Our transmission utility patrols long power lines and watches for fire along them. We are tendering for a battery-powered fixed-wing observation drone, to be flown by two-person field crews.

1. Supply 100 complete aircraft a year. Wings, tail parts and bodies from any delivery must interchange without fitting.
2. Fly a patrol of 4 hours on one 36 V battery. Take-off mass is 11.3 kg at most.
3. Span is 2.9 m at most. No packed piece may be longer than 1.7 m, to suit our vehicles.
4. Launch from our existing catapults. Their finger enters the belly from below, on the centreline. It is 10 mm wide, with a forward-pointing toe 7.5 mm thick and rounded at its end. It pushes at up to 10 g, lets the aircraft go at 18 m/s, and must come free by itself.
5. Land on short grass without a runway, at up to 4 g, and be fit to fly again with camera and propeller unharmed.
6. Carry our standard camera turret: 92 mm across, 134 mm high below its mounting face and 0.7 kg, with four M4 threads on a 48 mm square in its top. It needs 12 V and 10 W and sends video by Ethernet. It must see all round, from 20° below the horizon to straight down.
7. Withstand 4 g in flight and stay controllable up to 30 m/s.
8. Work from −20 to +50 °C and in light rain.
9. The failure of one radio must not cut off control or picture.
10. A radio command alone must never be able to start the propeller while people handle the aircraft.
11. Two people must rig it within 15 minutes with ordinary hand keys, and change the battery without taking the wing off.

The designer's answer:

**What the launch, flight and landing ask**

- Launch: 11.3 kg × 9.81 × 10 = 1,100 N at the catapult's toe.
- Flight at 4 g: 11.3 × 9.81 × 4 / 2 = 220 N on each wing, acting about 545 mm out.
- Landing at 4 g: 440 N, at worst all on one end of a skid.
- Endurance: 60 cells of size 21700, ten in series, give 36 V × 30 Ah = 1,080 Wh. Four hours leave 270 W on average.
- Release at 18 m/s: with 0.63 m² of wing, the lift coefficient is 111 N / (198 Pa × 0.63 m²) = 0.89. That leaves little to spare, and the margin to the stall has to be worked out.

**Landing on the belly sets the layout**

The thrust line runs 192 mm above the skids, and that number decides most of what follows.

| Choice | Taken | Rejected, and why |
|---|---|---|
| Propeller | 548 mm, in front, folding | A rigid one that clears the ground is under 384 mm across, with half the disc area to make thrust |
| Camera | Lowered 100 mm through a belly door | Fixed in its working place, it hangs 80 mm below the skids and lands first |
| Tail | Two panels, 33° up | A fin and tailplane need a third panel and joint |
| Wing | Centre piece and two outer wings, joined 583 mm out | One piece breaks the 1.7 m limit; two halves put the joint where bending is greatest |
| Shells | Formed sheet | Laminated sandwich is lighter, but each shell is laid up by hand; the mass limit now calls for it all the same |

The aircraft packs as six modules: fuselage, centre wing, two outer wings and two tail panels. The fuselage is the longest, at 1.54 m.

**Carrying the wing**

The main spar is a 25 × 22 mm carbon tube with a section modulus of 614 mm³. Even with the moment taken to the centreline, 220 N × 545 mm / 614 mm³ = 195 MPa. A 21.9 × 20 mm joiner slides into it. About half of each wing's lift acts 0.3 m beyond the joint: 110 N × 300 mm / 314 mm³ = 105 MPa.

Plastic skins move far more than carbon. Over 70 K, a 471 mm ASA skin changes by about 3 mm. Skins and ribs are therefore fixed at each panel's root and slide on the tubes beyond it. The nylon saddle is located by its front pin, and its rear holes are slots that point there.

**Taking the catapult's push**

A milled hook is sunk in the belly between two frames. Its 8 mm throat opens aft, so the toe leaves as the aircraft draws ahead, and a ramp throws the finger out below the door. The hook bears on the plywood frame ahead over about 180 mm², not counting its rounded edges and two screw holes: 1,100 / 180 = 6 MPa. The 4.3 kg battery pushes the other way with 4.3 × 98 = 420 N. A foam pad spreads this over the frame, and a plywood doubler leads it into deck and wing seat.

**What each axis needs and gets**

| Axis | Need | Available |
|---|---|---|
| Propeller | 0.58 N·m in cruise (estimated 207 W at 3,400 rpm) | 1.5 N·m, direct drive |
| Ailerons | 11.4 N × 28 mm = 0.32 N·m | 0.5 N·m, 1.05 peak |
| Ruddervators | 10.6 N × 28.5 mm = 0.30 N·m | 0.5 N·m, 1.05 peak |
| Camera door | 198 Pa × 0.0156 m² × 68 mm = 0.21 N·m | 0.25 N·m, 0.5 peak |
| Camera lift | 0.85 kg at 4 g = 33 N | 40 N |

The surface loads assume full dynamic pressure at 30 m/s over the whole surface. The door's assumes it at 18 m/s, so the door is worked at patrol speed only. Arms and horns are both 16 mm long, which makes the linkage 1:1.

The motor's shaft runs in its own two ball bearings. A magnet on its end and a sensor behind the firewall tell the speed controller where the blades stand. Each blade swings on a 5 mm shoulder screw in double shear: 1,500 N / 39 mm² = 38 MPa at 6,000 rpm. The lift has a Tr6 × 2 screw and a 12 mm profile rail. Screw friction and the stepper's detent hold the camera without current. Pan and tilt belong to the supplied turret.

**Materials and processes at 100 a year**

| Pieces | Material | Process and what it asks |
|---|---|---|
| Pod and boom shells | PC, 1.5 mm | Formed and routed; halves with about 3° of draft |
| Wing skins, leading edges | ASA, 1.15 mm | Formed; split so that each piece leaves its tool |
| Frames, decks, ribs | Birch plywood, 3 to 6 mm | Laser-cut and varnished; flat, some with tabs |
| Saddle, hatches, tail panels, winglets, control surfaces, skids | PA12 | Sintered; hollow pieces need powder exits |
| Firewall, lift plate, cradle, radio plate | 5052-H32, 2 and 3 mm | Laser-cut and bent |
| Hook, hardpoints, yoke, driver, pins | 7075-T6 | Milled or turned |
| Servo covers, avionics tray | Phenolic laminate | Laser-cut |

Injection tools for shells up to 0.85 m long make no sense at this volume. Sintering needs no tools, so ribs, bores and connector seats can be part of the piece.

Bought parts include the carbon tubes, motor, speed controller, folding blades, servos, rail, stepper, battery, radios, autopilot and antennas.

**Wiring**

The motor's supply runs forward along the left wall and its control leads along the right, through a grommet in each frame. Keyed plugs at the five module joints mate as the modules slide together. The camera's two leads are gripped level with the middle of the lift's travel, which keeps their loops short.

Each radio has its own antenna and its own electronic fuse, and both get the picture through a network switch. A latch on the power board alone feeds the motor controller's enable input. Every press of the arming button clears it, and only a press held for 3 s sets it, 15 s after release, which leaves time to step back. The autopilot can read the line and clear the latch, but not set it. A flashing lamp behind the wing shows that the motor is enabled.

**Assembly and service**

1. Slot frames, decks and keels together with hook, lift rail and door hinge.
2. Bond this skeleton and the rear frame into the right shell and close the left one on it; then close the boom and add the skids and the arming lamp.
3. Fit radios, boards, stepper, turret and door.
4. Slide in the motor on its firewall, then add cowl and propeller.
5. Build the wing and tail panels separately.

In the field, four M5 screws hold the centre wing and one M3 set screw holds each outer panel. The battery lifts out through the front hatch, ahead of the wing.

**Check against the brief**

1. 100 a year: the processes suit it, but whether the shells can be laid up by hand at that rate (point 2) must still be checked; not costed. Interchange: jigs must place all pins and bores alike, as the tail's have under 0.1 mm of play; to be tested across lots.
2. 36 V: met. Mass: **missed**. The tally is fuselage 2.0, wing 3.0, boom and tail 1.1, motor group 0.8, battery 4.3, camera group 1.2 and avionics 0.4, or 12.8 kg. Formed sheet instead of sandwich shells is the cause. Wing skins and hull shells must become laminated sandwich, laid up by hand; whether that saves the 1.5 kg has to be worked out. Endurance: **missed** on estimate, 1,080 Wh / 285 W = 3.8 h. A new estimate at the lower mass must then come out below 270 W, which drains a new, warm battery to the last, by enough to cover frost, ageing and a reserve for landing.
3. Span 2.61 m of 2.9 m, longest piece 1.54 m of 1.7 m: met.
4. Catapult: the toe fits, at 7.5 mm in an 8 mm throat, and so does the 10 mm finger in its 10.6 mm slot. Release and climb-out are to be tested; at 12.8 kg the lift coefficient rises to 1.0 and the push to 1,260 N, which hook and frame must bear in a proof load.
5. Landing: to be tested. It relies on the blades folding and the door being shut. A blade that stopped pointing straight down would fold with its tip close to the skid line and might touch the grass. The speed controller therefore parks the propeller level before touchdown, so that the blades fold at the height of the thrust line, 192 mm above the skids.
6. Turret mount and supply: met, by four M4 screws on a 48 mm square and 0.83 A at 12 V. View: met on the lens axis. To the left, the open door hides the horizon down to about 6° below it and can enter a wide picture. With the lens 20° down, it does so if the picture is over 2 × (20 − 6) = 28° high; the buyer must tell us the turret's field, and for a wider one the door must open past 125°.
7. 4 g: to be proof-loaded; the spar sees 220 MPa at the real mass. Control at 30 m/s: servo torque is sufficient, 0.32 of 0.5 N·m; to be flown.
8. Temperature and rain: to be tested. The hull is vented, not watertight, so plywood and power board are varnished.
9. One radio failing: met if it only falls silent. If it shorts, it could take down the 12 V rail that feeds both, so each radio has its own electronic fuse on the power board, which limits it to 0.8 A at once and then opens. With camera, other radio, switch and stepper, the rail carries 0.83 + 0.5 + 0.04 + 0.7 + 0.8 = 2.9 A of its 3 A. The 0.1 A left must cover the fuse's tolerance and the stepper's second winding: to be measured, or a larger converter fitted. They also share the network switch: a radio that floods it could cut off the picture, though not the serial control lines, so the switch must limit the traffic of each port.
10. Propeller start: met, as no radio command can set the motor's latch. A button that latched by itself would leave the motor enabled after a landing until someone pressed it. The autopilot therefore clears the latch once the aircraft lies still, but not sooner, as the propeller must stay parked while it slides; it also does so on command when a launch is called off. Should it fail to, the lamp goes on flashing. A dark lamp may also be a broken one, so crews must always tap the button, from behind the wing, before they handle the aircraft. With the aircraft on the ground, a standing person ahead sees the lamp over the wing's root up to 25 m away; on the catapult, the hull may hide it. How well it shows in sunlight, and that the latch holds in flight, are to be tested.
11. Battery change: met, as the 78 mm wide pack passes the hatch's 87 mm opening. Rigging time: to be tested.

The model below still has skins and shells of formed sheet. The change to sandwich holds up its release.

design.py (build123d, millimetres) builds the pieces and their assembly, and ends with product, the parts list, where each made piece names the folder of its shop programs. Its other words: bodies: what moves as one, the first standing still; joins: how the copies of a body hold; joints: a tree, each at 0 in the pose drawn; stops: copies that meet at the end of a range; loops: pins that close a linkage; couples: gears, screws, belts and cables; cables: drawn only; order: each copy with the way it comes from, and how far; show: about six seconds of the product at work; yearly: how many are made in a year; spec: the ratings, loads, sizes and flows of such a product; drives: what moves each axis; tools: tool points with their payload; balances: it walks, flies, swims or balances; unit: two parts of one bought reducer or screw. Part 1 of 5:

FILE: design.py
"""Electric fixed-wing observation drone, 2.6 m span, with a folding propeller, a V-tail and a retractable camera."""

import math
from bisect import bisect
from functools import cache
from itertools import accumulate

from build123d import *

# The airframe is drawn from the spinner's tip: x aft along the thrust line, y along the right wing, z up.


def about(middle, size):
    return middle - size / 2, middle + size / 2


# ---------------------------------------------------------------- hull
HULL = [  # x, half width, top, bottom, fullness, draft toward the centre seam
    (54, 22, 21, -22, 2.0, 0),
    (60, 41, 32, -38, 2.3, 0),
    (80, 62, 42, -59, 2.6, 0.02),
    (129, 77, 45, -86, 2.8, 0.05),
    (200, 88, 47, -135, 2.8, 0.05),
    (290, 93, 48, -172, 2.8, 0.05),
    (380, 96, 47, -181, 2.8, 0.05),
    (500, 96, 44, -184, 2.8, 0.05),
    (650, 95, 31, -189, 2.8, 0.05),
    (800, 90, 6, -188, 2.8, 0.05),
    (880, 84, 1, -171, 2.8, 0.05),
    (980, 73, 4, -138, 2.7, 0.05),
    (1100, 55, 6, -102, 2.6, 0.05),
    (1250, 38, 5, -68, 2.4, 0.05),
    (1380, 30, 4, -46, 2.4, 0.04),
    (1470, 25, 1, -38, 2.3, 0.02),
    (1495, 20, -4, -33, 2.1, 0),
    (1506, 12, -10, -27, 2.0, 0),
    (1511, 4, -15, -21, 2.0, 0),
]
WAIST = 0.55  # the widest line, as a share of the depth
NOSE_X, COWL_X, BOOM_X, END_X = HULL[0][0], 129, 976, HULL[-1][0]
CONE_X = 1262  # the tail cone is a piece of its own
FLOOR = 192  # thrust line over the skids
SHELL = 1.5
SKIN = 1.15
BOND = 0.1  # epoxy line
SEAM = 0.15  # between two trimmed edges
PLAY = 0.3  # round hatches and covers

# ---------------------------------------------------------------- wing
WING_Z = -6  # chord plane
LEAD_X, TRAIL_X = 504, 778
JOINT_Y = 583  # the outer wings plug on here
STUB_Y, TIP_Y = 112, 1112  # saddle and winglets are pieces of their own
BEND_Y, BEND_R, CANT = 1194, 75, 50  # the winglet turns up here
WING = [  # along the span, leading edge, trailing edge, thickness and camber as shares of the chord
    (JOINT_Y, LEAD_X, TRAIL_X, 0.13, 0.03),
    (850, 535, TRAIL_X, 0.122, 0.03),
    (TIP_Y, 569, TRAIL_X, 0.115, 0.03),
    (1208, 598, 786, 0.105, 0.025),
    (1250, 621, 792, 0.095, 0.02),
    (1298, 657, 796, 0.085, 0.015),
    (1326, 690, 800, 0.08, 0.01),
    (1338, 718, 799, 0.07, 0.005),
    (1343, 748, 792, 0.06, 0),
]
EDGE = 0.7  # half the thickness of a trailing edge

# ---------------------------------------------------------------- V-tail
TAIL_Z, DIHEDRAL = -24, 33
TAIL_ROOT = 50  # the panels plug on here
TAIL = [  # along the span, leading edge, trailing edge, thickness, camber
    (18, 1326, 1492, 0.17, 0),
    (30, 1332, 1530, 0.13, 0),
    (TAIL_ROOT, 1339, 1544, 0.12, 0),
    (110, 1360, 1563, 0.12, 0),
    (400, 1459, 1602, 0.12, 0),
    (447, 1484, 1609, 0.11, 0),
    (466, 1504, 1609, 0.1, 0),
    (476, 1524, 1603, 0.08, 0),
    (480, 1550, 1588, 0.07, 0),
]

# ---------------------------------------------------------------- standard parts
CAP_HEAD = {2.5: (4.5, 2), 3: (5.5, 2.5), 4: (7, 3), 5: (8.5, 4)}  # ISO 4762: head, key
LOCK_NUT = {4: (7, 3.2, 5), 8: (13, 6.8, 9.2)}  # ISO 10511: across flats, thread, height
M2_NUT, BUTTON_NUT = (2, 4, 1.6), (12, 14, 3)  # ISO 4032, and a panel nut: thread, across flats, height
WASHER = {3: (3.2, 7, 0.5), 4: (4.3, 9, 0.8), 5: (5.3, 10, 1)}  # ISO 7089
WIDE_WASHER = (12, 4.3, 1)  # ISO 7093, M4: outside, bore, thickness
SUNK_HEAD = 8.96  # ISO 10642, M4
CLEAR = {2.5: 2.9, 3: 3.4, 4: 4.5, 5: 5.5}  # clearance holes
INSERT_L = {3: 4, 4: 8}  # heat-set inserts, 1 larger than their thread
CLINCH = {3: (6.3, 1.5, 4.2), 4: (7.9, 2, 5.4)}  # self-clinching nuts: body, its height, shank
SMA_D, SMA_HOLE, SMA_L, SMA_HEX, SMA_NUT = 6.35, 6.65, 11, 8, 2  # 1/4-36 bulkhead jack
PLUG_D, PLUG_L, PLUG_NOSE = 14, 12, (8, 7)  # blind-mate connector at each module joint
PLUG_NECK, PLUG_FLAT, PLUG_FLOAT = (12, 3), 5, 0.6  # the neck's step sets its depth and the flat its angle; the socket's contacts float
BUSH_D, BUSH_L, BUSH_FLANGE = 7, 4, (11, 1)  # flanged plain bush 5 x 7 x 5
GROMMET, WIDE_GROMMET, GROMMET_LIP = (14, 17, 21), (19, 22, 26), 1.5  # bore, hole, outside; the wide one passes an XT60 plug
SLIP, PRINTED = 0.1, 0.3  # of a cut and of a sintered hole, over what is bonded or plugged into it
TIGHT = 0.06  # of what grips by its own spring
SLIDING, REAMED = 0.2, 0.03  # of a cut and of a reamed hole, over the tube or pin that slides in it

# ---------------------------------------------------------------- propeller and motor
PROP_TURN = -48.4
SPINNER = [(0, 3.8), (6, 9.5), (16, 15), (32, 19.5), (52, 21.5)]  # x, radius
SPINNER_WALL, SPINNER_SLOT_X, SPINNER_SCREW_X = 1.5, 27, 3.5
SPINNER_MOUTH = 19  # behind the yoke the slots widen to pass the blade screws' heads; the back plate fills them
FOLD_X, FOLD_R, FOLD_HOLE = 37, 24, 5  # the blades turn on the ground shanks of shoulder screws, each under 1.5 kN at full speed
FOLD_RANGE = (72.5, 54.5)  # until the upper and the lower blade lie on the blunt cowl, which stops them short of 90 degrees
YOKE_T, YOKE_W, FORK_W = 11, 16, 8
YOKE_X = about(FOLD_X, YOKE_T)
BLADE = [  # radius, x, chord, angle of the chord, thickness; twisted to a pitch of 10 inches from radius 90 outward
    (32, 31, 18, 6, 0.4),
    (42, 25, 34, 18, 0.26),
    (60, 22, 39, 30, 0.19),
    (90, 22, 52, 24, 0.14),
    (130, 22, 50, 17, 0.12),
    (180, 22, 40, 13, 0.11),
    (230, 22, 26, 10, 0.1),
    (262, 22, 14, 9, 0.1),
    (274, 22, 4, 8, 0.2),
]
CUFF_R = 41  # the blade's polished root ends here
BLADE_CAMBER = 0.09
STUD_X, STUD_D, STUD_TAP, RELIEF_D, RELIEF_W = 19, 8, 11, 6.2, 2  # the driver's M8 stud
PILOT_D, PILOT_L, DRIVER_D, COLLAR_D = 10, 10, 22, 24
FLANGE_D, FLANGE_T, BELL_WALL = 37, 4, 4  # the driver is bolted to the motor's bell by four M3
SHAFT_D, SHAFT_X = 8, 53  # the shaft's end centres it
DOWEL_D, DOWEL_HOLE, DOWEL_L, DOWEL_R = 2.5, 2.48, 8, 8  # clocks the yoke
MOTOR_D, MOTOR_X, BELL_X, MOTOR_PCD = 59, 65, 108, 30  # outrunner with a 52 x 20 stator, tapped on one circle at both ends
MOTOR_HOLES = [(side * MOTOR_PCD / 8**0.5, up * MOTOR_PCD / 8**0.5) for side in (1, -1) for up in (1, -1)]
WALL_X, PLATE = 117, 3
ANGLE_SENSOR, SHAFT_MAGNET = (20, 4), (6, 2.5)  # behind the firewall and on the shaft's end, 1.5 apart; for parking the propeller level
WALL_SCREWS = [(60, 15), (62, -38)]
SHELF_Z, SHELF_W, SHELF_L = -55, 52, 80
PHASE_Z = -38.5  # the motor's leads pass the firewall here
ESC_X, ESC_SIZE, ESC_PITCH = 167, (66, 38, 18), 50  # speed controller
COWL_WALL, COWL_HOLE = 1.35, 26
INLET, INLET_R = [(56, -2), (52, -42), (14, -47)], (3, 11, 3)  # corners in y and z
DUCT_WALL, DUCT_FLOOR = 1.2, 4
COWL_SCREW = (40, -30)  # at the bottom of each inlet
RING_X, RING_WALL, RING_FLANGE = 142, 1.6, 4
STRIP_W, STRIP_T, HOOP_W = 24, 1.2, 10  # a strip or a skid is bonded across the hull's centre seam all along it

# ---------------------------------------------------------------- pod
PLY = 4
NOSE_F, PACK_F, BAY_F, LIFT_F, REAR_F = 275, 499, 620, 760, 863  # the frames' front faces
SEAT_Z, TRAY_Z, DECK_Z = -20, -144, -129  # upper faces of wing seat, battery tray and avionics deck
SADDLE_X = (PACK_F + PLY, 800)
TAB_W, FLOOR_TAB_Y, SEAT_TAB_Y = 14, 30, 66
GROMMET_AT = (68, -55)  # power on the left, signals on the right
FRONT_HATCH = (247, SADDLE_X[0], 50, 50, 44)  # front, back, half widths there, radius of the front corners
REAR_HATCH = (868, BOOM_X, 57, 41, 14)
LEDGE_OUT, LEDGE_IN, LEDGE_DEPTH, SEAL_DEPTH, SEAL_T = 8, 6.5, 4.9, 3.6, 3
KNOBS = [(302, -1), (476, 1), (890, -1)]  # x of each sprung bolt's knob, the way that it shoots
BOLT_D, BOLT_DROP, BOLT_REACH, BOLT_TRAVEL, KNOB_D, KNOB_H = 3, 10, 26.5, 6, 4, 10
LATCH_X, LATCH_W = (-11, 19), 8  # the bolt's housing, from the knob
HATCH_RIB_X, HATCH_RIB_Y, HATCH_RIB_Z = (286, 470), (33, 34.5), 29  # keep the front hatch from bowing on its seal
TONGUE_W, TONGUE_L, TONGUE_DEPTH = 20, 7, (3.4, 4.8)
PACK_SIZE, PAD_T = (176, 78, 156), 5  # 60 cells 21700 in eight nested rows
PACK_X = PACK_F - PAD_T - PACK_SIZE[0] / 2  # balances the aircraft near a quarter of the mean chord
STOP_T = PACK_F - PAD_T - PACK_SIZE[0] - NOSE_F - PLY
STRAP_X, STRAP_W, STRAP_T = about(PACK_X, 100), 25, 1.5
LOOP_SIZE = (156, 20, 28)  # the pack is lifted by a webbing loop
PAD_SIZE, PAD_Z = (60, 80), -70
DOUBLER_W, DOUBLER_HEAD = 92, (160, 16)  # behind the pad; its head reaches the wing seat on both sides
AIR_HOLE, AIR_HOLE_AT = 24, (61, -102)
PACK_KEEL_Y, HOOK_KEEL_Y = 16, 9  # inner faces; all four keels stand on the front skid
XT90_AT, XT90_SIZE, XT90_FLANGE, XT90_PITCH = (-24, 22), (21, 10), (40, 14, 3), 32  # XT90 panel connector
WING_SCREW_X, WING_SCREW_Y = (632, 772), 44  # four M5
SEAT_PINS = list(zip(WING_SCREW_X, (25, -25)))  # they find the wing before its plug meets the socket
SEAT_PIN_D, SEAT_PIN_H, SEAT_PIN_TIP, SEAT_PIN_HEAD = 8, 16, (3, 6), (12, 2)
SADDLE_SLOT = 1.6  # the nylon saddle grows and shrinks about the front pin, so its rear holes are slots that point there
CAMERA_BAY = (644, LIFT_F - 4), (-52, 52)  # open through seat and saddle
HARDPOINT, HARDPOINT_PITCH, HARDPOINT_DROP = (16, 24, 20), 14, 12
HOOK_T, HOOK_Z, HOOK_SCREW_Z = 10, (-180, -157), (-163, -174)  # catapult hook, sunk in the belly
HOOK_X, HOOK_PIN, HOOK_THROAT, HOOK_TAP = 527, (548, -174), 8, 10
HOOK_RAMP, HOOK_HEEL_Z = (580, 614), -191  # throws the catapult's finger out below the belly and the door
SKIDS, SKID_W, SKID_T, SKID_EDGE, SKID_RAMP = [(NOSE_F, 625.5), (752, REAR_F + PLY)], 64, 3.3, 1.2, 24
BOARD_X, BOARD_SIZE, BOARD_R, BOARD_T, BOARD_PITCH = 553, (86, 110), 3, 1.6, (76, 100)
SOCKETS = {  # on the power board, from its middle
    "battery": (17, -45.5), "controller": (-13, -45.5), "upper switch": (33, -41), "lower switch": (33, -33.5),
    "left radio": (36, -22), "right radio": (36, -8), "camera": (36, 6), "network": (36, 18),
    "door": (28, -23), "left tail": (28, -11.5), "wing": (28, 3.5), "right tail": (28, 18.5),
    "autopilot": (36, 30), "signals": (19, 34), "pulses": (3.6, 41), "button": (36, 41), "enable": (-35, 41), "stepper": (18, 48),
}
LOW_POST, HIGH_POST, TRAY_T, FOAM_T = 10, 40, 2, 3
PILOT_SIZE, PILOT_Y, GNSS_SIZE, RECEIVER_AT = (80, 44, 16), -14, (44, 28, 10), (558, 28)  # autopilot and satellite receiver
SWITCH_SIZE, SWITCH_AT, SWITCH_PITCH = (24, 26, 10), (523, 28), (12, 11)  # Ethernet switch between camera and radios
LAN_Y = 11  # a radio's Ethernet socket, beside its supply
WING_PLUG_X = 610
BUTTON_AT, BUTTON_WELL, BUTTON_PANEL = (820, -88), (18, 5), 2  # arming button on the right side
LAMP_AT, LAMP_D, LAMP_H = (832, 25), 16, 25  # flashes while the motor is enabled; high enough to be seen over the wing's root
RADIO_Z, RADIO_PLATE, RADIO_SIZE, RADIO_AT, RADIO_PITCH = -78, (88, 92, 2), (57, 38, 13), (915, 23), 44
RADIO_SCREW, RADIO_SEAT = (30, -90), 10
BOOM_RING_X = (BOOM_X - 14, BOOM_X + 28)
AERIAL_AT, AERIAL_LEAN, AERIAL_D, AERIAL_L, AERIAL_SUNK = (988, 54, -9), 11, 18, 92, 13  # the two link antennas
GNSS_X, GNSS_Z, GNSS_D, GNSS_H = 1284, 5, 31, 32  # the satellite antenna
JACK_WALL = 2

XT90_SCREWS = [(y, XT90_AT[1]) for y in about(XT90_AT[0], XT90_PITCH)]
POSTS = [(x, y) for x in about(BOARD_X, BOARD_PITCH[0]) for y in about(0, BOARD_PITCH[1])]
BOARD_Z = DECK_Z + LOW_POST
SHELF_TOP = BOARD_Z + BOARD_T + HIGH_POST + TRAY_T
RADIO_HOLES = [(x, y) for y in (RADIO_AT[1], -RADIO_AT[1]) for x in about(RADIO_AT[0], RADIO_PITCH)]
HARDPOINT_SCREWS = [(y, SEAT_Z - PLY - HARDPOINT_DROP) for y in about(WING_SCREW_Y, HARDPOINT_PITCH)]

# ---------------------------------------------------------------- camera and its lift; all of it is withdrawn into the belly
CAMERA_X, CAMERA_D, BALL_Z, BALL_W, PAN_Z = 676, 92, -126, 60, -62
WINDOW_X, LIFT = 37, 100  # the windows ahead of the ball's centre; travel
CRADLE_Z, CRADLE_W = -31, 70  # upper face
DAMPER_PITCH, DAMPER_BORE, DAMPER_HOLE, DAMPER_D, DAMPER_LIP, SLEEVE_FLANGE = 48, 6, 10, 13, 4, 1
CABLE_BUSH, CABLE_BUSH_AT, CABLE_SLOT = (3.3, 7, 11), (56, -80), 4  # grips a camera lead at half the travel: bore, hole, outside
RAIL_W, RAIL_H, RAIL_L, RAIL_PITCH = 12, 8, 128, 25  # miniature profile rail, size 12
CARRIAGE, CARRIAGE_GAP, CARRIAGE_PITCH, CARRIAGE_TOP = (13, 27, 34.7), 3, (20, 15), -35
STEPPER_AT, STEPPER_Z, STEPPER_W, STEPPER_PITCH, STEPPER_PILOT = (730, 44), -141, 28, 23, 22  # NEMA 11
LEAD_D, LEAD, ROTOR = 6, 2, (15, 14)  # Tr6 x 2; its friction and the stepper's detent hold the camera without current
NUT_FLANGE, NUT_PITCH, NUT_L = (22, 3), 16, 9
LIMIT_Y, LIMIT_D, LIMIT_L, MAGNET = -20, 6, 22, (5, 3)
DOOR_X, DOOR_Y, DOOR_R, DOOR_RANGE = (626, 751), (-63, 63), 7, 125  # shut for launch and landing; turret and stepper come out through it
DOOR_AT, DOOR_PIN, DOOR_TUBE, DOOR_SWEEP = (-68, -149), (3, 14), 8, 23.2  # its hinge in y and z; the door stays outside that radius
NECK_X, NECK_W, NECK_R, SPOKE_TURN = (636, 715), 6, (24, 29), 80  # two goosenecks carry it round the opening's edge
FOOT_AT, FOOT_LEAN, FOOT_Z, FOOT_SCREW_Y = (-50, -179), 25, (2, 4, 13), (-2, 8)  # heights of the screws' seat, the door's pad and the neck's foot
DOOR_RIB_Y, DOOR_RIB_W, DOOR_RIB_DEPTH = (-44, 44), 2, 6.5
SILL_Y, SILL_LEDGE, SILL_DEPTH = (-78, 72), 4, 3.6
MICRO_T, MICRO_Y, MICRO_H, MICRO_LEAN = 8, (-6, 17.5), 17, 25  # the door's servo, about its shaft
MICRO_EAR_Z, MICRO_SCREW_Y, MICRO_ARM = (6, 7.5), (-9, 20.5), 12

RAIL_X = LIFT_F - PLATE
LEG_X = RAIL_X - CARRIAGE[0]
CARRIAGE_Z = CARRIAGE_TOP - CARRIAGE[2] / 2
RAIL_Z = CARRIAGE_Z - LIFT / 2
RAIL_SCREW_Z = [RAIL_Z + k * RAIL_PITCH for k in range(-2, 3)]
CARRIAGE_HOLES = [(y, z) for y in about(0, CARRIAGE_PITCH[0]) for z in about(CARRIAGE_Z, CARRIAGE_PITCH[1])]
LIMIT_Z = (CARRIAGE_Z, CARRIAGE_Z - LIFT)
DAMPERS = [(x, y) for x in about(CAMERA_X, DAMPER_PITCH) for y in about(0, DAMPER_PITCH)]
STEPPER_HOLES = [(x, y) for x in about(STEPPER_AT[0], STEPPER_PITCH) for y in about(STEPPER_AT[1], STEPPER_PITCH)]
NUT_HOLES = [(x, STEPPER_AT[1]) for x in about(STEPPER_AT[0], NUT_PITCH)]
TURRET_Z = CRADLE_Z - PLATE - DAMPER_LIP
HINGE_X = (NECK_X[0] - NECK_W / 2, NECK_X[1] + NECK_W / 2)

# ---------------------------------------------------------------- inside the wing
SPAR, SPAR_AT = (25, 22), (580, 7)  # carbon tube: outside and bore; x and z
REAR_TUBE, REAR_TUBE_AT = (10, 8), (700, 6)
JOINER, JOINER_Y, JOINER_NOSE = (21.9, 20), (JOINT_Y - 150, 742), (14, 10)  # ground to slide in the spar; its nose's tip and length
SPAR_Y = JOINT_Y - 2  # skins and ribs grow and shrink with the weather, so they slide on the tubes, which are bonded at the root only
OUTER_SPAR, OUTER_SPAR_AT = (16, 14), (628, 6.5)
WING_DOWEL, WING_DOWEL_AT, WING_DOWEL_Y = 8, (680, 7), (560, 636)
GROOVE_END, GROOVE_W, GROOVE_DEPTH = 10, 4.15, 1  # for the set screw in a dowel or tail pin
LEAD_WAY, HOSE_WAY, POWDER_WAYS, WAY_D = (655, 7), (549, 5), [(530, 3), (610, 8), (678, 7)], 13
CAP_X = 514  # the centre wing's leading edge is a strip of its own
WEDGE_X, WEDGE_Y = 531, 804  # an outer wing's leading edge begins as a wedge of its own, which ends blunt where the sweep nears this line
WEB_W, WEB_T, LIP_X, LIP_W, LIP_T = 12, 1.4, 548, 13, 1.1  # what lies behind the seams of the leading edges
STRINGER_T, CENTRE_STRINGERS, OUTER_STRINGERS = 1.5, (8, (600, 645, 688)), (6, (604, 668))  # under the upper skins: height, and their x
RIB_T, RIB_END, SPIGOT, SPIGOT_WALL = 3, 752, 12, 3.2
CENTRE_RIB_Y, OUTER_RIB_Y = (232, 340, 448, 556), (JOINT_Y + SEAM, 632, 733, 860, 1000)  # inner faces
OUTER_RIB_T = (RIB_T, RIB_T, 6, RIB_T, RIB_T)  # the hinge rib bears the joiner's end
LOCK_BLOCK = 20
PITOT_AT, PITOT_MAST, PITOT_DROP, PITOT_L = (549, 320), 6, 40, 100  # under the right wing
FAIRING_Y = 58  # the wing root's blend runs out here
COVER, COVER_R, COVER_LEDGE = (614, 794, 57), (34, 14), 5  # front, back, half width
EYE_X, EYE_BOSS, EYE_LOOP, EYE_WIRE = 775, 4, [(0, 0), (-19, 11), (-3, 19)], 2.6  # the ring screw on the cover
SADDLE_FLOOR, SADDLE_PAD, SENSOR_Z = 1.5, 8, -2
LIFT_RIB_Y = 52.5  # a rib on each side leads the lift from the spars to the front wing screws
AIRSPEED_X, AIRSPEED_SIZE = 634, (26, 20, 10)
COMPASS_SIZE = (20, 20, 10)  # in the left end rib, 0.6 m from the camera lift's magnet and motors
AILERON_AT, AILERON_R, AILERON_RANGE = (722, 4.4), 7.2, (-20, 12)  # hinge x and z
AILERON_Y = (OUTER_RIB_Y[2] + OUTER_RIB_T[2], TIP_Y + SEAM)  # between the faces that carry its bushes
SKIN_END, REAR_WEB_X, WING_HORN_Y = 716, 708, 800
TIP_WALL = 1.1  # of the winglets

CENTRE_L = JOINT_Y - STUB_Y - SEAM
OUTER_SPAR_L = TIP_Y + 4 - JOINT_Y
LOCK_Y = WING_DOWEL_Y[0] + GROOVE_END
BOTTOM_HOLES = {  # in the centre wing's lower skins, for the lock screw and the pitot mast: diameter, x, y
    "right": [(4, WING_DOWEL_AT[0], LOCK_Y - STUB_Y - SEAM), (PITOT_MAST + 0.5, PITOT_AT[0], PITOT_AT[1] - STUB_Y - SEAM)],
    "left": [(4, WING_DOWEL_AT[0], JOINT_Y - LOCK_Y)],
}
STRINGER_Y = (STUB_Y + SPIGOT, CENTRE_RIB_Y[-1] + RIB_T)
AILERON_ROD_Y = STRINGER_Y[1] + 2  # the hinge rod is drawn out at the panel's root; with the wing rigged, the last centre rib stops it
ROD_REACH = 9  # of a hinge rod through its outer bush
AILERON_ROD_L = round(AILERON_Y[1] + ROD_REACH - AILERON_ROD_Y)

# ---------------------------------------------------------------- inside the tail
RUDDER_AT, RUDDER_SWEEP, RUDDER_L, RUDDER_RANGE = (1492, 68), 10, 342, (-20, 20)  # root of the hinge: x and span
TAIL_HORN_Y, COVE_X, COVE_GAP = 193, -3.5, 0.6  # along and across the hinge
RUDDER = [(0, 7.3, 57), (52, 7.4, 62), (TAIL_HORN_Y, 6.8, 56), (RUDDER_L, 6.2, 50)]  # along the hinge, nose radius, chord
TAIL_PIN = (10, 1415, 10, 130)  # diameter, x, from and to along the span
TAIL_PIN_UNDER = 0.05  # off its diameter, as the nylon bore closes in frost
TAIL_ROD_D, TAIL_ROD_Y, TAIL_ROD_L, TAIL_ROD_X = 6, 12, 88, (1455, 1450)  # right and left differ, so that a panel fits its own side only
TAIL_RODS = {side: (TAIL_ROD_D, x, TAIL_ROD_Y, TAIL_ROD_Y + TAIL_ROD_L) for side, x in zip((1, -1), TAIL_ROD_X)}
VENT_X, VENT_Y, VENT_W = (1280, 1330), (-8, 0, 8), 4  # under the cone; they draw air past the radios
TAIL_PLUG_X, TAIL_RIB, TAIL_WALL, CONE_WALL, CONE_SPIGOT = 1378, 124, 1.5, 1.5, 30

# ---------------------------------------------------------------- servos and linkages, about a hinge at its horn
LINK_X, SERVO_Z, SERVO_TILT, ARM = 60, -4, 2, 16  # arm and horn are equally long
SERVO_X, SERVO_Y, SERVO_T = (-8, 22), (-38, -3), 10  # 30 x 35 x 10 wing servo, about its shaft
SERVO_SCREWS, SERVO_EAR, SERVO_SCREW_L = [(-11, -20), (25, -20)], 6, 16
SERVO_COVER_X, SERVO_COVER_Y, SERVO_COVER_T = (-16, 30), (-41, 7), 1  # flush
HORN_T, HORN_X, HORN_TOP = 2, (-3, 14), 4.2
PIN_D = 2  # reamed, as play at a clevis pin shows fourfold at the trailing edge
CLEVIS_L, CLEVIS_W, CLEVIS_H, PUSHROD_L = 20, 4.6, 5, 36
HINGE_ROD, FLAP_WALL, FLAP_GAP = 5, 0.9, (1.5, 2.5)  # the gaps at root and tip hold the bushes' flanges and 2 mm of float
CLAMP_Y, CLAMP_Z = 8, -6.7  # the insert of the set screw that holds a surface on its rod
RUDDER_ROD_Y = -24  # the hinge rod stands out of the panel's root

RUDDER_ROD_L = RUDDER_L + ROD_REACH - RUDDER_ROD_Y
SERVO_PLACE = Pos(-LINK_X, 0, SERVO_Z) * Rot(0, -SERVO_TILT, 0)
LINK_L = math.hypot(LINK_X, SERVO_Z)
LINK_PLACE = Pos(-LINK_X, 0, SERVO_Z - ARM) * Rot(0, math.degrees(math.atan2(SERVO_Z, LINK_X)), 0)
HINGE = Pos(*RUDDER_AT) * Rot(0, 0, -RUDDER_SWEEP)


# ================================================================ lofting
def blend(rows, at):
    """The row at a place between the given ones, on curves that never overshoot them."""
    xs = [r[0] for r in rows]
    k = min(max(bisect(xs, at) - 1, 0), len(xs) - 2)
    h = xs[k + 1] - xs[k]
    t, out = (at - xs[k]) / h, []
    for ys in list(zip(*rows))[1:]:
        before, rate, after = ((ys[i + 1] - ys[i]) / (xs[i + 1] - xs[i]) for i in (max(k - 1, 0), k, min(k + 1, len(xs) - 2)))
        p, q = (2 * a * rate / (a + rate) if a * rate > 0 else 0 for a in (before, after))
        out.append((1 + 2 * t) * (1 - t) ** 2 * ys[k] + t * (1 - t) ** 2 * h * p + t * t * (3 - 2 * t) * ys[k + 1] + t * t * (t - 1) * h * q)
    return out


def stations(rows, start, end, step=18):
    """Places from start to end at even steps along the surface."""
    fine = [start + (end - start) * k / 400 for k in range(401)]
    sizes = [blend(rows, x)[:3] for x in fine]
    run = [0, *accumulate(math.hypot(fine[1] - start, max(abs(v - u) for u, v in zip(a, b))) for a, b in zip(sizes, sizes[1:]))]
    count = max(round(run[-1] / step), 3)
    inner = [(bisect(run, s := run[-1] * k / count) - 1, s) for k in range(1, count)]
    return [start, *(fine[i] + (fine[1] - start) * (s - run[i]) / (run[i + 1] - run[i]) for i, s in inner), end]


def spline(point, start, end, count):
    """A smooth edge through point(t), t from start to end."""
    step, tiny = (end - start) / count, 1e-3
    ways = [(point(start + step * tiny) - point(start)) / tiny, (point(end) - point(end - step * tiny)) / tiny]
    return Edge.make_spline([point(start + step * k) for k in range(count + 1)], ways, parameters=list(range(count + 1)), scale=False)


def closed(a, b=None):
    """One edge closed by a line, or two edges that run the same way by two."""
    return Wire([a, Edge.make_line(a @ 1, a @ 0)] if b is None else [a, Edge.make_line(a @ 1, b @ 1), b, Edge.make_line(b @ 0, a @ 0)])


@cache
def hull_row(x):
    return blend(HULL, x)


def hull_point(x, turn, depth=0.0):
    """On the right side, from the crown (turn 0) to the keel (pi), depth under the outside."""
    def outside(x, turn):
        half, top, bottom, full, draft = hull_row(x)
        waist, s, c = bottom + WAIST * (top - bottom), math.sin(turn), math.cos(turn)
        r = (abs(s) ** full + abs(c) ** full) ** (-1 / full)
        return Vector(x, half * r * s, waist + r * c * ((top - waist if c > 0 else waist - bottom) - draft * half * r * abs(s)))

    p = outside(x, turn)
    if not depth:
        return p
    n = (outside(x + 1, turn) - outside(x - 1, turn)).cross(outside(x, turn + 0.05) - outside(x, turn - 0.05)).normalized()
    return p - Vector(0, n.Y, n.Z) * (depth / (n.Y**2 + n.Z**2))


def hull_side(x, depth):
    return spline(lambda turn: hull_point(x, turn, depth), 0, math.pi, 16)


def both_sides(edge):
    return Wire([edge, edge.mirror(Plane.XZ)])


@cache
def hull(start, end, depth=0.0):
    """The fuselage as a solid, from one x to another."""
    step = 9 if start < COWL_X - 20 or end > CONE_X + 50 else 18
    return Solid.make_loft([both_sides(hull_side(x, depth)) for x in stations(HULL, start, end, step)])


def hull_where(x, depth, ahead, low, high):
    """The point of a section, between two turns, at which ahead(point) stops being true."""
    for _ in range(30):
        turn = (low + high) / 2
        low, high = (turn, high) if ahead(hull_point(x, turn, depth)) else (low, turn)
    return hull_point(x, low, depth)


def crown(x, y=0.0, depth=0.0):
    return hull_where(x, depth, lambda p: p.Y < y, 0, math.pi / 2).Z


def keel(x):
    return hull_row(x)[2]


def flank(x, z, depth=0.0):
    return hull_where(x, depth, lambda p: p.Z > z, 0, math.pi).Y


def hull_section(start, end, depth):
    """The face in (y, z) that fits inside the hull from one x to the other."""
    def point(turn):
        a, b = hull_point(start, turn, depth), hull_point(end, turn, depth)
        return Vector(min(a.Y, b.Y), (min if turn < math.pi / 2 else max)(a.Z, b.Z))

    side = spline(point, 0, math.pi, 17)
    return upward(Face(Wire([side, side.mirror(Plane.YZ)])))


def upward(face):
    return face if face.normal_at().Z > 0 else -face


def hull_half(start, end, outer, inner):
    """The right half of the layer between two depths."""
    return Solid.make_loft([closed(hull_side(x, outer), hull_side(x, inner)) for x in stations(HULL, start, end)])


def foil_point(row, turn, depth=0.0, swell=0.0):
    """On an aerofoil in the XZ plane: turn is 0 at the nose, pi at the trailing edge above and -pi below."""
    lead, trail, thick, camber = row

    def outside(turn):
        root = math.sin(turn / 2)
        u, chord = root * root, trail - lead
        half = 5 * thick * chord * (0.2969 * abs(root) - 0.126 * u - 0.3516 * u**2 + 0.2843 * u**3 - 0.1036 * u**4) + EDGE * u
        mean = camber * chord * ((0.8 * u - u * u) / 0.16 if u < 0.4 else (0.2 + 0.8 * u - u * u) / 0.36)
        return Vector(lead + chord * u, 0, mean + math.copysign(half, root) + swell * half * (1 - u) ** 3 * (turn > 0))

    way = (outside(min(turn + 0.01, math.pi)) - outside(max(turn - 0.01, -math.pi))).normalized()
    return outside(turn) + Vector(way.Z, 0, -way.X) * depth


def foil_turn(row, x):
    return 2 * math.asin(math.sqrt((x - row[0]) / (row[1] - row[0])))


def foil_side(row, start, end, depth=0.0, count=18):
    return spline(lambda turn: foil_point(row, turn, depth), start, end, count)


def foil(row, swell=0.0):
    """A whole aerofoil."""
    return closed(spline(lambda turn: foil_point(row, turn, 0, swell), -math.pi, math.pi, 28))


def foil_room(row, depth, front, back):
    """The room inside an aerofoil's wall, between two x."""
    a, b = foil_turn(row, front), foil_turn(row, back)

    def side(way):
        def point(turn):
            p, q = foil_point(row, way * turn), foil_point(row, way * turn, depth)
            return Vector(p.X, 0, p.Z - depth**2 / (p.Z - q.Z))

        return spline(point, a, b, 10)

    return closed(side(1), side(-1))


def wing_row(span):
    return blend(WING, max(span, JOINT_Y))


def wing_station(span):
    """Where a section of the right wing lies: straight, round the bend, and up the winglet."""
    turn = min(max(span - BEND_Y, 0) / BEND_R, math.radians(CANT))
    past = max(span - BEND_Y - BEND_R * turn, 0)
    y = min(span, BEND_Y) + BEND_R * math.sin(turn) + past * math.cos(turn)
    return Pos(0, y, BEND_R * (1 - math.cos(turn)) + past * math.sin(turn)) * Rot(math.degrees(turn), 0, 0)


@cache
def wing_body(start, end, step=12):
    return Solid.make_loft([wing_station(s) * foil(wing_row(s)) for s in stations(WING, start, end, step)])


@cache
def tail_body(start, end, step=14):
    return Solid.make_loft([Pos(0, s, 0) * foil(blend(TAIL, s)) for s in stations(TAIL, start, end, step)])


def wing_section(span, front, back, depth=SKIN + BOND):
    """The face in (x, z) that fits inside the wing's skins, between two x."""
    row = wing_row(span)
    turn = foil_turn(row, back + 2)
    inside = upward(Face(closed(foil_side(row, -turn, turn, depth, 28))).rotate(Axis.X, -90))
    return (inside & Face.make_rect(back - front, 100, Plane(((front + back) / 2, 0)))).face()


# ================================================================ features
CUT, KEEP = Mode.SUBTRACT, Mode.INTERSECT
SIDES = (1, -1)
X, Y, Z = Vector(1, 0, 0), Vector(0, 1, 0), Vector(0, 0, 1)
FAR = 2000
ANY = (-FAR, FAR)
CROWN, BELLY = -45, -FLOOR  # an outline is laid on the hull upward from one of these heights
K_FACTOR = 0.38  # sheet is bent to a radius of one thickness


def mirrored(points):
    """Points (y, z) on the right, and those on the left."""
    return [(side * y, z) for y, z in points for side in SIDES]


def across(y):
    """The plane for a sketch in (x, z) at some y; it extrudes toward -y."""
    return Plane.XZ.offset(-y)


def block(xs, ys, zs, mode=Mode.ADD):
    """A box between two x, two y and two z."""
    add(Solid.make_box(*(max(v) - min(v) for v in (xs, ys, zs)), Plane((min(xs), min(ys), min(zs)))), mode=mode)


def rod(d, start, way, length, mode=Mode.ADD):
    add(Solid.make_cylinder(d / 2, length, Plane(start, z_dir=way)), mode=mode)


def bore(d, start, way, length, lead=0.0):
    """A flat-bottomed hole, with a lead-in at its mouth."""
    rod(d, start, way, length, CUT)
    if lead:
        add(Solid.make_cone(d / 2 + lead, d / 2 - lead, 2 * lead, Plane(start, z_dir=way)), mode=CUT)


def long_hole(d, start, turn, length, depth, lead):
    """A slot upward, turned about z, with a lead-in at its mouth."""
    for width, height, taper in ((d, depth, 0), (d + 2 * lead, 2 * lead, 45)):
        with BuildSketch(Plane(start)) as slot:
            SlotCenterToCenter(length, width, rotation=turn)
        extrude(slot.sketch, height, taper=taper, mode=CUT)


def panel(xs, ys, radius=0.0, mode=Mode.ADD):
    """In a sketch: a rectangle between two x and two y."""
    with Locations((sum(xs) / 2, sum(ys) / 2)):
        size = [max(v) - min(v) for v in (xs, ys)]
        RectangleRounded(*size, radius, mode=mode) if radius else Rectangle(*size, mode=mode)


def discs(d, centres, mode=Mode.ADD):
    with Locations(*centres):
        Circle(d / 2, mode=mode)


def holes(d, centres):
    discs(d, centres, CUT)


def turned(profile, axis=Axis.Z, mode=Mode.ADD):
    """A body of revolution through points (radius, along the axis)."""
    side = X if axis.direction != X else Z
    add(Solid.revolve(Face(Wire.make_polygon([side * r + axis.direction * z for r, z in profile])), 360, axis), mode=mode)


def allowance(thickness):
    """The length of blank in a right-angle bend."""
    return math.pi / 2 * thickness * (1 + K_FACTOR)


def fold(blank, thickness, bends):
    """Sheet from its blank. A bend is (x where it starts, its two y, the way along x to its flange, 1 up or -1 down)."""
    add(flat := Solid.extrude(blank.face(), Z * thickness))
    for start, ys, way, up in bends:
        end, width = start + way * allowance(thickness), max(ys) - min(ys)
        hinge = Axis((start, 0, thickness * (0.5 + 1.5 * up)), Y * -way * up)
        beyond = Solid.make_box(FAR, width + 2, 3 * thickness, Plane((min(end, end + way * FAR), min(ys) - 1, -thickness)))
        block((start, start + way * FAR), (min(ys) - 1, max(ys) + 1), ANY, CUT)
        edge = Face(Wire.make_polygon([(start, y, z) for y, z in ((ys[0], 0), (ys[1], 0), (ys[1], thickness), (ys[0], thickness))]))
        add([Solid.revolve(edge, 90, hinge), (flat & beyond).solid().translate((start - end, 0, 0)).rotate(hinge, 90)])


# ================================================================ standard parts
def hexagon(flats, z, height, mode=Mode.ADD):
    with BuildSketch(Plane.XY.offset(z)) as outline:
        RegularPolygon(flats / 2, 6, major_radius=False)
    extrude(outline.sketch, height, mode=mode)


@cache
def make_screw(d, length):
    head, key = CAP_HEAD[d]
    with BuildPart() as screw:
        turned([(0, -length), (0.38 * d, -length), (d / 2, 0.12 * d - length), (d / 2, 0), (head / 2, 0), (head / 2, 0.9 * d), (head / 2 - 0.1 * d, d), (0, d)])
        hexagon(key, 0.45 * d, d, CUT)
    return screw.part


@cache
def make_set_screw(d, length):
    with BuildPart() as screw:
        turned([(0, -length), (0.38 * d, -length), (d / 2, 0.12 * d - length), (d / 2, 0), (0, 0)])
        hexagon(d / 2, -2, 2, CUT)
    return screw.part


def make_sunk_screw(length):
    with BuildPart() as screw:
        turned([(0, -length), (1.6, -length), (2, 0.4 - length), (2, 2 - SUNK_HEAD / 2), (SUNK_HEAD / 2, 0), (0, 0)])
        hexagon(2.5, -1.76, 2, CUT)
    return screw.part


def make_shoulder_screw():
    """5 x 16 with an M4 thread; z = 0 is the end of its shoulder."""
    shank = FOLD_HOLE / 2 - 0.01
    with BuildPart() as screw:
        turned([(0, -8), (1.6, -8), (2, -7.6), (2, -2), (1.5, -2), (1.5, 0), (shank, 0), (shank, YOKE_W), (4.5, YOKE_W), (4.5, YOKE_W + 3.6),
            (4.1, YOKE_W + 4), (0, YOKE_W + 4)])
        hexagon(2.5, YOKE_W + 2, 2, CUT)
    return screw.part


def make_tapping_screw(length):
    with BuildPart() as screw:
        turned([(0, -length), (0.2, -length), (1.1, 1.76 - length), (1.1, 0), (2.1, 0), (2.1, 1.06), (1.4, 1.83), (0, 1.83)])
        with PolarLocations(0, 2, angular_range=180):
            block((-1, 1), (-0.25, 0.25), (0.8, 2), CUT)
    return screw.part


def make_nut(d, flats, height):
    with BuildPart() as nut:
        hexagon(flats, 0, height)
        Hole(d / 2)
    return nut.part


def make_lock_nut(d):
    flats, thread, height = LOCK_NUT[d]
    with BuildPart() as nut:
        turned([(0, thread), (0.47 * flats, thread), (0.4 * flats, height), (0, height)])
        hexagon(flats, 0, thread)
        Hole(d / 2)
    return nut.part


@cache
def make_tube(d, inside, length):
    """Tube, rod, washer or pin, standing on z = 0."""
    with BuildPart() as tube:
        with BuildSketch():
            Circle(d / 2)
            if inside:
                Circle(inside / 2, mode=CUT)
        extrude(amount=length)
    return tube.part


def make_washer(d):
    inside, outside, thickness = WASHER[d]
    return make_tube(outside, inside, thickness)


def make_insert(d):
    with BuildPart() as insert:
        rod(d + 1, (0, 0, 0), -Z, INSERT_L[d])
        Hole(d / 2)
    return insert.part


def make_clinch_nut(d):
    body, height, shank = CLINCH[d]
    with BuildPart() as nut:
        rod(body, (0, 0, 0), Z, height)
        rod(shank, (0, 0, 0), -Z, 0.9)
        Hole(d / 2)
    return nut.part


def make_standoff(length, stud=0):
    with BuildPart() as standoff:
        hexagon(5.5, 0, length)
        bore(3, (0, 0, length), -Z, 6 if stud else length)
        if stud:
            rod(3, (0, 0, 0), -Z, stud)
    return standoff.part


def make_bush():
    flange, thickness = BUSH_FLANGE
    with BuildPart() as bush:
        turned([(2.5, -BUSH_L), (BUSH_D / 2 - 0.3, -BUSH_L), (BUSH_D / 2, 0.5 - BUSH_L), (BUSH_D / 2, 0), (flange / 2, 0), (flange / 2, thickness),
            (2.8, thickness), (2.5, thickness - 0.3)])
    return bush.part


def make_grommet(inside, hole, outside, wall, lip):
    """In a wall from z = 0 up."""
    with BuildPart() as grommet:
        half = [(inside / 2, -lip), (outside / 2 - 1, -lip), (outside / 2, 0), (hole / 2, 0)]
        turned([*half, *((r, wall - z) for r, z in reversed(half))])
    return grommet.part


def keyed(d, flat, centre=(0, 0), play=0.0, mode=Mode.ADD):
    """In a sketch: a circle with a flat toward +x."""
    with BuildSketch() as outline:
        Circle((d + play) / 2)
        panel((flat + play / 2, d), ANY, mode=CUT)
    add(outline.sketch.moved(Pos(*centre)), mode=mode)


def keyed_rod(d, flat, length, play=0.0, mode=Mode.ADD, place=Location()):
    with BuildSketch() as section:
        keyed(d, flat, play=play)
    extrude(place * section.sketch, length, mode=mode)


def plug_body(way):
    keyed_rod(PLUG_NECK[0], PLUG_FLAT, way * PLUG_NECK[1])
    keyed_rod(PLUG_D, PLUG_FLAT, way * (PLUG_L - PLUG_NECK[1]), place=Pos(0, 0, way * PLUG_NECK[1]))


def plug_hole(centre):
    """In a rib's sketch; the connector is bonded in from behind."""
    keyed(PLUG_NECK[0], PLUG_FLAT, centre, SLIP, CUT)


def plug_pocket(place):
    """In a sintered piece, along the place's z; the connector is bonded down on its floor."""
    keyed_rod(PLUG_D, PLUG_FLAT, PLUG_L, PRINTED, CUT, place)
    with Locations(place):
        bore(PLUG_NOSE[0], (0, 0, 0), Z, PLUG_L + 7)


def make_socket():
    d, length = PLUG_NOSE
    with BuildPart() as socket:
        plug_body(-1)
        keyed_rod(d, d / 2 - 1, -length - 0.5, 2 * PLUG_FLOAT, CUT)
    return socket.part


def make_plug():
    d, length = PLUG_NOSE
    with BuildPart() as plug:
        plug_body(1)
        keyed_rod(d, d / 2 - 1, -length)
        chamfer(plug.edges().group_by(Axis.Z)[0], 0.8)
    return plug.part


def make_jack():
    with BuildPart() as jack:
        rod(SMA_D, (0, 0, 0), Z, SMA_L)
        hexagon(SMA_HEX, 0, -2)
        rod(4.5, (0, 0, 0), -Z, 6)
        bore(1.3, (0, 0, SMA_L), -Z, 3)
    return jack.part


# ================================================================ propeller and motor
def spinner_cone(wall=0.0, mode=Mode.ADD):
    points = [(x + wall * (x < SPINNER[-1][0]), r - wall) for x, r in SPINNER[bool(wall):]]
    with BuildSketch() as half:
        with BuildLine():
            Spline(points)
            Polyline(points[-1], (points[-1][0], 0), (points[0][0], 0), points[0])
        make_face()
    revolve(half.sketch, Axis.X, mode=mode)


def make_spinner():
    with BuildPart() as spinner:
        spinner_cone()
        spinner_cone(SPINNER_WALL, CUT)
        rod(STUD_D, (STUD_X, 0, 0), -X, STUD_X - SPINNER[1][0])
        with BuildSketch():
            panel((SPINNER_SLOT_X, NOSE_X + 10), about(0, YOKE_W + PLAY), 4)
            panel((YOKE_X[1] - PLAY, NOSE_X + 10), about(0, SPINNER_MOUTH + PLAY))
        extrude(amount=FOLD_R + 5, both=True, mode=CUT)
        bore(CLEAR[3], (0, 0, 0), X, STUD_X)
        bore(5.8, (0, 0, 0), X, SPINNER_SCREW_X)
    return spinner.part


def make_spinner_back():
    end, radius = SPINNER[-1]
    with BuildPart() as back:
        spinner_cone()
        block((YOKE_X[1], end), about(0, SPINNER_MOUTH - PLAY), ANY, KEEP)
        rod(2 * (radius - SPINNER_WALL - PLAY), (end, 0, 0), -X, 2)
        rod(DRIVER_D + 4, (end, 0, 0), -X, end - YOKE_X[1])
        bore(DRIVER_D + PRINTED, (end, 0, 0), -X, end, 0.5)
    return back.part


def make_driver():
    back, shoulder = YOKE_X[1], SPINNER[-1][0]
    pilot = back - PILOT_L
    with BuildPart() as driver:
        stud, seat, hub, collar, rim, face = STUD_D / 2, PILOT_D / 2 - 0.02, DRIVER_D / 2, COLLAR_D / 2, FLANGE_D / 2, MOTOR_X - FLANGE_T
        turned([
            (0, STUD_X), (stud - 0.8, STUD_X), (stud, STUD_X + 0.8), (stud, pilot - RELIEF_W), (RELIEF_D / 2, pilot - RELIEF_W), (RELIEF_D / 2, pilot),
            (PILOT_D / 2 - 0.5, pilot), (seat, pilot + 0.5), (seat, back), (hub - 0.5, back), (hub, back + 0.5), (hub, shoulder),
            (collar, shoulder), (collar, face), (rim - 0.5, face), (rim, face + 0.5), (rim, MOTOR_X - 0.5), (rim - 0.5, MOTOR_X), (0, MOTOR_X),
        ], Axis.X)
        bore(SHAFT_D, (MOTOR_X, 0, 0), -X, MOTOR_X - SHAFT_X + 1, 0.4)
        bore(3, (STUD_X, 0, 0), X, STUD_TAP)
        bore(DOWEL_HOLE, (back, 0, DOWEL_R), X, DOWEL_L / 2 + 0.7)
        for y, z in MOTOR_HOLES:
            bore(CLEAR[3], (MOTOR_X, y, z), -X, FLANGE_T)
    return driver.part


def make_yoke():
    with BuildPart() as yoke:
        with BuildSketch(Plane.XZ):
            with Locations((FOLD_X, 0)):
                SlotCenterToCenter(2 * FOLD_R, YOKE_T, rotation=90)
            holes(FOLD_HOLE, [(FOLD_X, side * FOLD_R) for side in SIDES])
        extrude(amount=YOKE_W / 2, both=True)
        for side in SIDES:
            block(ANY, about(0, FORK_W), (side * (FOLD_R - YOKE_T / 2), side * FAR), CUT)
        bore(PILOT_D, (YOKE_X[1], 0, 0), -X, YOKE_T, 0.4)
        bore(DOWEL_D + SLIP, (YOKE_X[1], 0, DOWEL_R), -X, YOKE_T)
    return yoke.part

@cache
def whole_blade():
    """Right-handed, so that running tightens nut and spinner screw. The square heel bears on the fork's floor when the blade is open."""
    def section(radius):
        x, chord, angle, thick = blend(BLADE, radius)
        return Pos(x, 0, radius) * Rot(0, 0, angle - 90) * Rot(90, 0, 0) * foil((-0.47 * chord, 0.53 * chord, thick, BLADE_CAMBER))

    eye, (neck, neck_x) = YOKE_T / 2 - 0.1, BLADE[0][:2]
    with BuildPart() as blade:
        with BuildSketch(Plane.XZ):
            Polygon((FOLD_X - eye, FOLD_R - YOKE_T / 2), (FOLD_X - 3, FOLD_R - YOKE_T / 2), (FOLD_X + 3, FOLD_R + 4), (neck_x, neck + 3),
                (neck_x - 3, neck + 2), (FOLD_X - eye, FOLD_R + 2), align=None)
            discs(2 * eye, [(FOLD_X, FOLD_R)])
            holes(FOLD_HOLE + 0.05, [(FOLD_X, FOLD_R)])
        extrude(amount=(FORK_W - 0.2) / 2, both=True)
        add(Solid.make_loft([section(r) for r in stations(BLADE, neck, BLADE[-1][0], 14)]))
    return blade.part


def make_blade():
    with BuildPart() as blade:
        add(whole_blade())
        block(ANY, ANY, (CUFF_R, FAR), KEEP)
    return blade.part


def make_blade_root():
    with BuildPart() as root:
        add(whole_blade())
        block(ANY, ANY, (0, CUFF_R), KEEP)
    return root.part


def make_motor_base():
    with BuildPart() as base:
        turned([(SHAFT_D / 2 + 0.05, MOTOR_X + 8), (11, MOTOR_X + 8), (11, BELL_X + 1), (MOTOR_D / 2, BELL_X + 1), (MOTOR_D / 2, WALL_X - 4),
            (MOTOR_D / 2 - 4, WALL_X), (SHAFT_D / 2 + 0.05, WALL_X)], Axis.X)
        with BuildSketch(Plane.YZ.offset(BELL_X)):
            with PolarLocations(21, 4):
                SlotOverall(16, 6, rotation=90)
        extrude(amount=WALL_X, mode=CUT)
        for y, z in MOTOR_HOLES:
            bore(4, (WALL_X, y, z), -X, 6.5)
    return base.part


def make_motor_windings():
    with BuildPart() as windings:
        with BuildSketch(Plane.YZ.offset(MOTOR_X + 10)):
            Circle(26)
            Circle(11, mode=CUT)
            with PolarLocations(22, 12):
                Rectangle(12, 2, mode=CUT)
        extrude(amount=30)
    return windings.part


def make_motor_bell():
    with BuildPart() as bell:
        shaft, outside, magnets = SHAFT_D / 2, MOTOR_D / 2, 26.4
        turned([
            (0, SHAFT_X), (shaft - 0.5, SHAFT_X), (shaft - 0.01, SHAFT_X + 0.5), (shaft - 0.01, MOTOR_X), (outside - 6, MOTOR_X), (outside, MOTOR_X + 6),
            (outside, BELL_X), (magnets, BELL_X), (magnets, MOTOR_X + 7.5), (22, MOTOR_X + BELL_WALL), (8, MOTOR_X + BELL_WALL),
            (8, MOTOR_X + 7.9), (shaft, MOTOR_X + 7.9), (shaft, WALL_X - 1), (0, WALL_X - 1),
        ], Axis.X)
        with BuildSketch(Plane.YZ.offset(MOTOR_X)):
            with PolarLocations(22, 6):
                SlotOverall(15, 6, rotation=90)
        extrude(amount=8, mode=CUT)
        for y, z in MOTOR_HOLES:
            bore(3, (MOTOR_X, y, z), X, BELL_WALL)
    return bell.part


def firewall_blank():
    """In the blank, x runs down the aircraft."""
    start = -SHELF_Z - PLATE
    shelf = start + allowance(PLATE) - (WALL_X + 2 * PLATE)
    with BuildSketch() as blank:
        add(hull_section(WALL_X, WALL_X + PLATE, 3).rotate(Axis.Z, 90))
        panel((start, FAR), ANY, mode=CUT)
        panel((0, start + allowance(PLATE) + SHELF_L), about(0, SHELF_W), 5)
        holes(14, [(0, 0)])
        holes(20, [(-2, side * 40) for side in SIDES])
        holes(14, [(-22, side * 26) for side in SIDES])
        holes(GROMMET[1], [(-PHASE_Z, 0)])
        holes(CLEAR[4], [(-z, y) for y, z in MOTOR_HOLES + mirrored(WALL_SCREWS)])
        holes(3, [(-z, y) for y, z in mirrored([COWL_SCREW])])
        holes(CLEAR[3], [(shelf + x, 0) for x in about(ESC_X, ESC_PITCH)])
    return blank.sketch, PLATE, [(start, about(0, SHELF_W), 1, 1)]


def make_firewall():
    with BuildPart() as firewall:
        fold(*firewall_blank())
    return firewall.part


def finned_case(size, fins):
    """The case of a bought unit, standing on z = 0."""
    length, width, height = size
    with BuildSketch() as outline:
        RectangleRounded(length, width, 2)
    extrude(outline.sketch, height)
    with GridLocations(1, (width - 4) / fins, 1, fins):
        block(ANY, (-1.2, 1.2), (0.8 * height, height), CUT)


def make_speed_controller():
    with BuildPart() as case:
        finned_case(ESC_SIZE, 8)
        for x in about(0, ESC_PITCH):
            bore(3, (x, 0, 0), Z, 6)
    return case.part


def inlet(grow=0.0):
    with BuildSketch() as mouth:
        Polygon(*reversed(INLET), align=None)
        for corner, radius in zip(INLET, INLET_R):
            fillet(mouth.vertices().sort_by_distance((*corner, 0))[0], radius)
        if grow:
            offset(amount=grow)
    return Plane.YZ * mouth.sketch


@cache
def make_duct_right():
    """Bonded behind an inlet. It leads the air onto the motor, and its floor is screwed to the firewall."""
    end, depth = COWL_X - SEAM, COWL_WALL + BOND
    with BuildPart() as duct:
        extrude(inlet(4), WALL_X - 20)
        add(hull(NOSE_X + 2 * depth, end + 1, 2 * depth), mode=CUT)
        extrude(inlet(DUCT_WALL), WALL_X)
        add(hull(NOSE_X + depth, end, depth), mode=KEEP)
        extrude(inlet(), WALL_X - DUCT_FLOOR, mode=CUT)
        rod(2 * 48, (WALL_X - DUCT_FLOOR, 0, 0), -X, 28, CUT)
        bore(CLEAR[3], (WALL_X, *COWL_SCREW), -X, DUCT_FLOOR)
    return duct.part


def make_duct_left():
    return mirror(make_duct_right(), Plane.XZ)


def make_cowl():
    end = COWL_X - SEAM
    with BuildPart() as cowl:
        add(hull(NOSE_X, end))
        add(hull(NOSE_X + COWL_WALL, end + 1, COWL_WALL), mode=CUT)
        for mouth in (inlet(), inlet().mirror(Plane.XZ)):
            extrude(mouth, WALL_X, X, mode=CUT)
        bore(COWL_HOLE, (0, 0, 0), X, MOTOR_X)
    return cowl.part


def make_nose_ring():
    """Its two tongues back the centre seam, up to the hatch's ledge and the nose frame."""
    face, depth, end = WALL_X + PLATE, SHELL + SEAM, NOSE_F - SEAM
    with BuildPart() as ring:
        add(hull(face, end, depth))
        add(hull(face + RING_FLANGE, end + 1, depth + RING_WALL), mode=CUT)
        for side in SIDES:
            block((RING_X, FAR), (side * STRIP_W / 2, side * FAR), ANY, CUT)
        block((FRONT_HATCH[0] - LEDGE_OUT - PLAY, FAR), ANY, (0, FAR), CUT)
        with BuildSketch(Plane.YZ.offset(face)):
            add(hull_section(face, face + RING_FLANGE, 12))
        extrude(amount=RING_FLANGE + 1, mode=CUT)
        for y, z in mirrored(WALL_SCREWS):
            rod(12, (face, y, z), X, INSERT_L[4] + 3)
            bore(5, (face, y, z), X, INSERT_L[4] + 3)
    return ring.part


# ================================================================ pod and boom
def hatch_outline(hatch, grow=0.0):
    """Seen from above."""
    front, back, wide, narrow, radius = hatch
    with BuildSketch() as outline:
        Polygon((front - grow, wide + grow), (front - grow, -wide - grow), (back, -narrow - grow), (back, narrow + grow), align=None)
        fillet(outline.vertices().group_by(Axis.X)[0], radius + grow)
    return outline.sketch


def above(outline, z=CROWN):
    return Solid.extrude(outline.face().translate(Z * z), Z * 120)


def hull_layer(outline, outer, inner, z=CROWN):
    """The part of the hull's crown or belly between two depths that lies within an outline."""
    box = outline.bounding_box()
    span = round(box.min.X) - 4, round(box.max.X) + 4
    return (hull(*span, outer) & above(outline, z)).solid() - hull(span[0] - 1, span[1] + 1, inner)


def door_outline(grow=0.0):
    with BuildSketch() as outline:
        panel(*((low - grow, high + grow) for low, high in (DOOR_X, DOOR_Y)), DOOR_R + grow)
    return outline.sketch
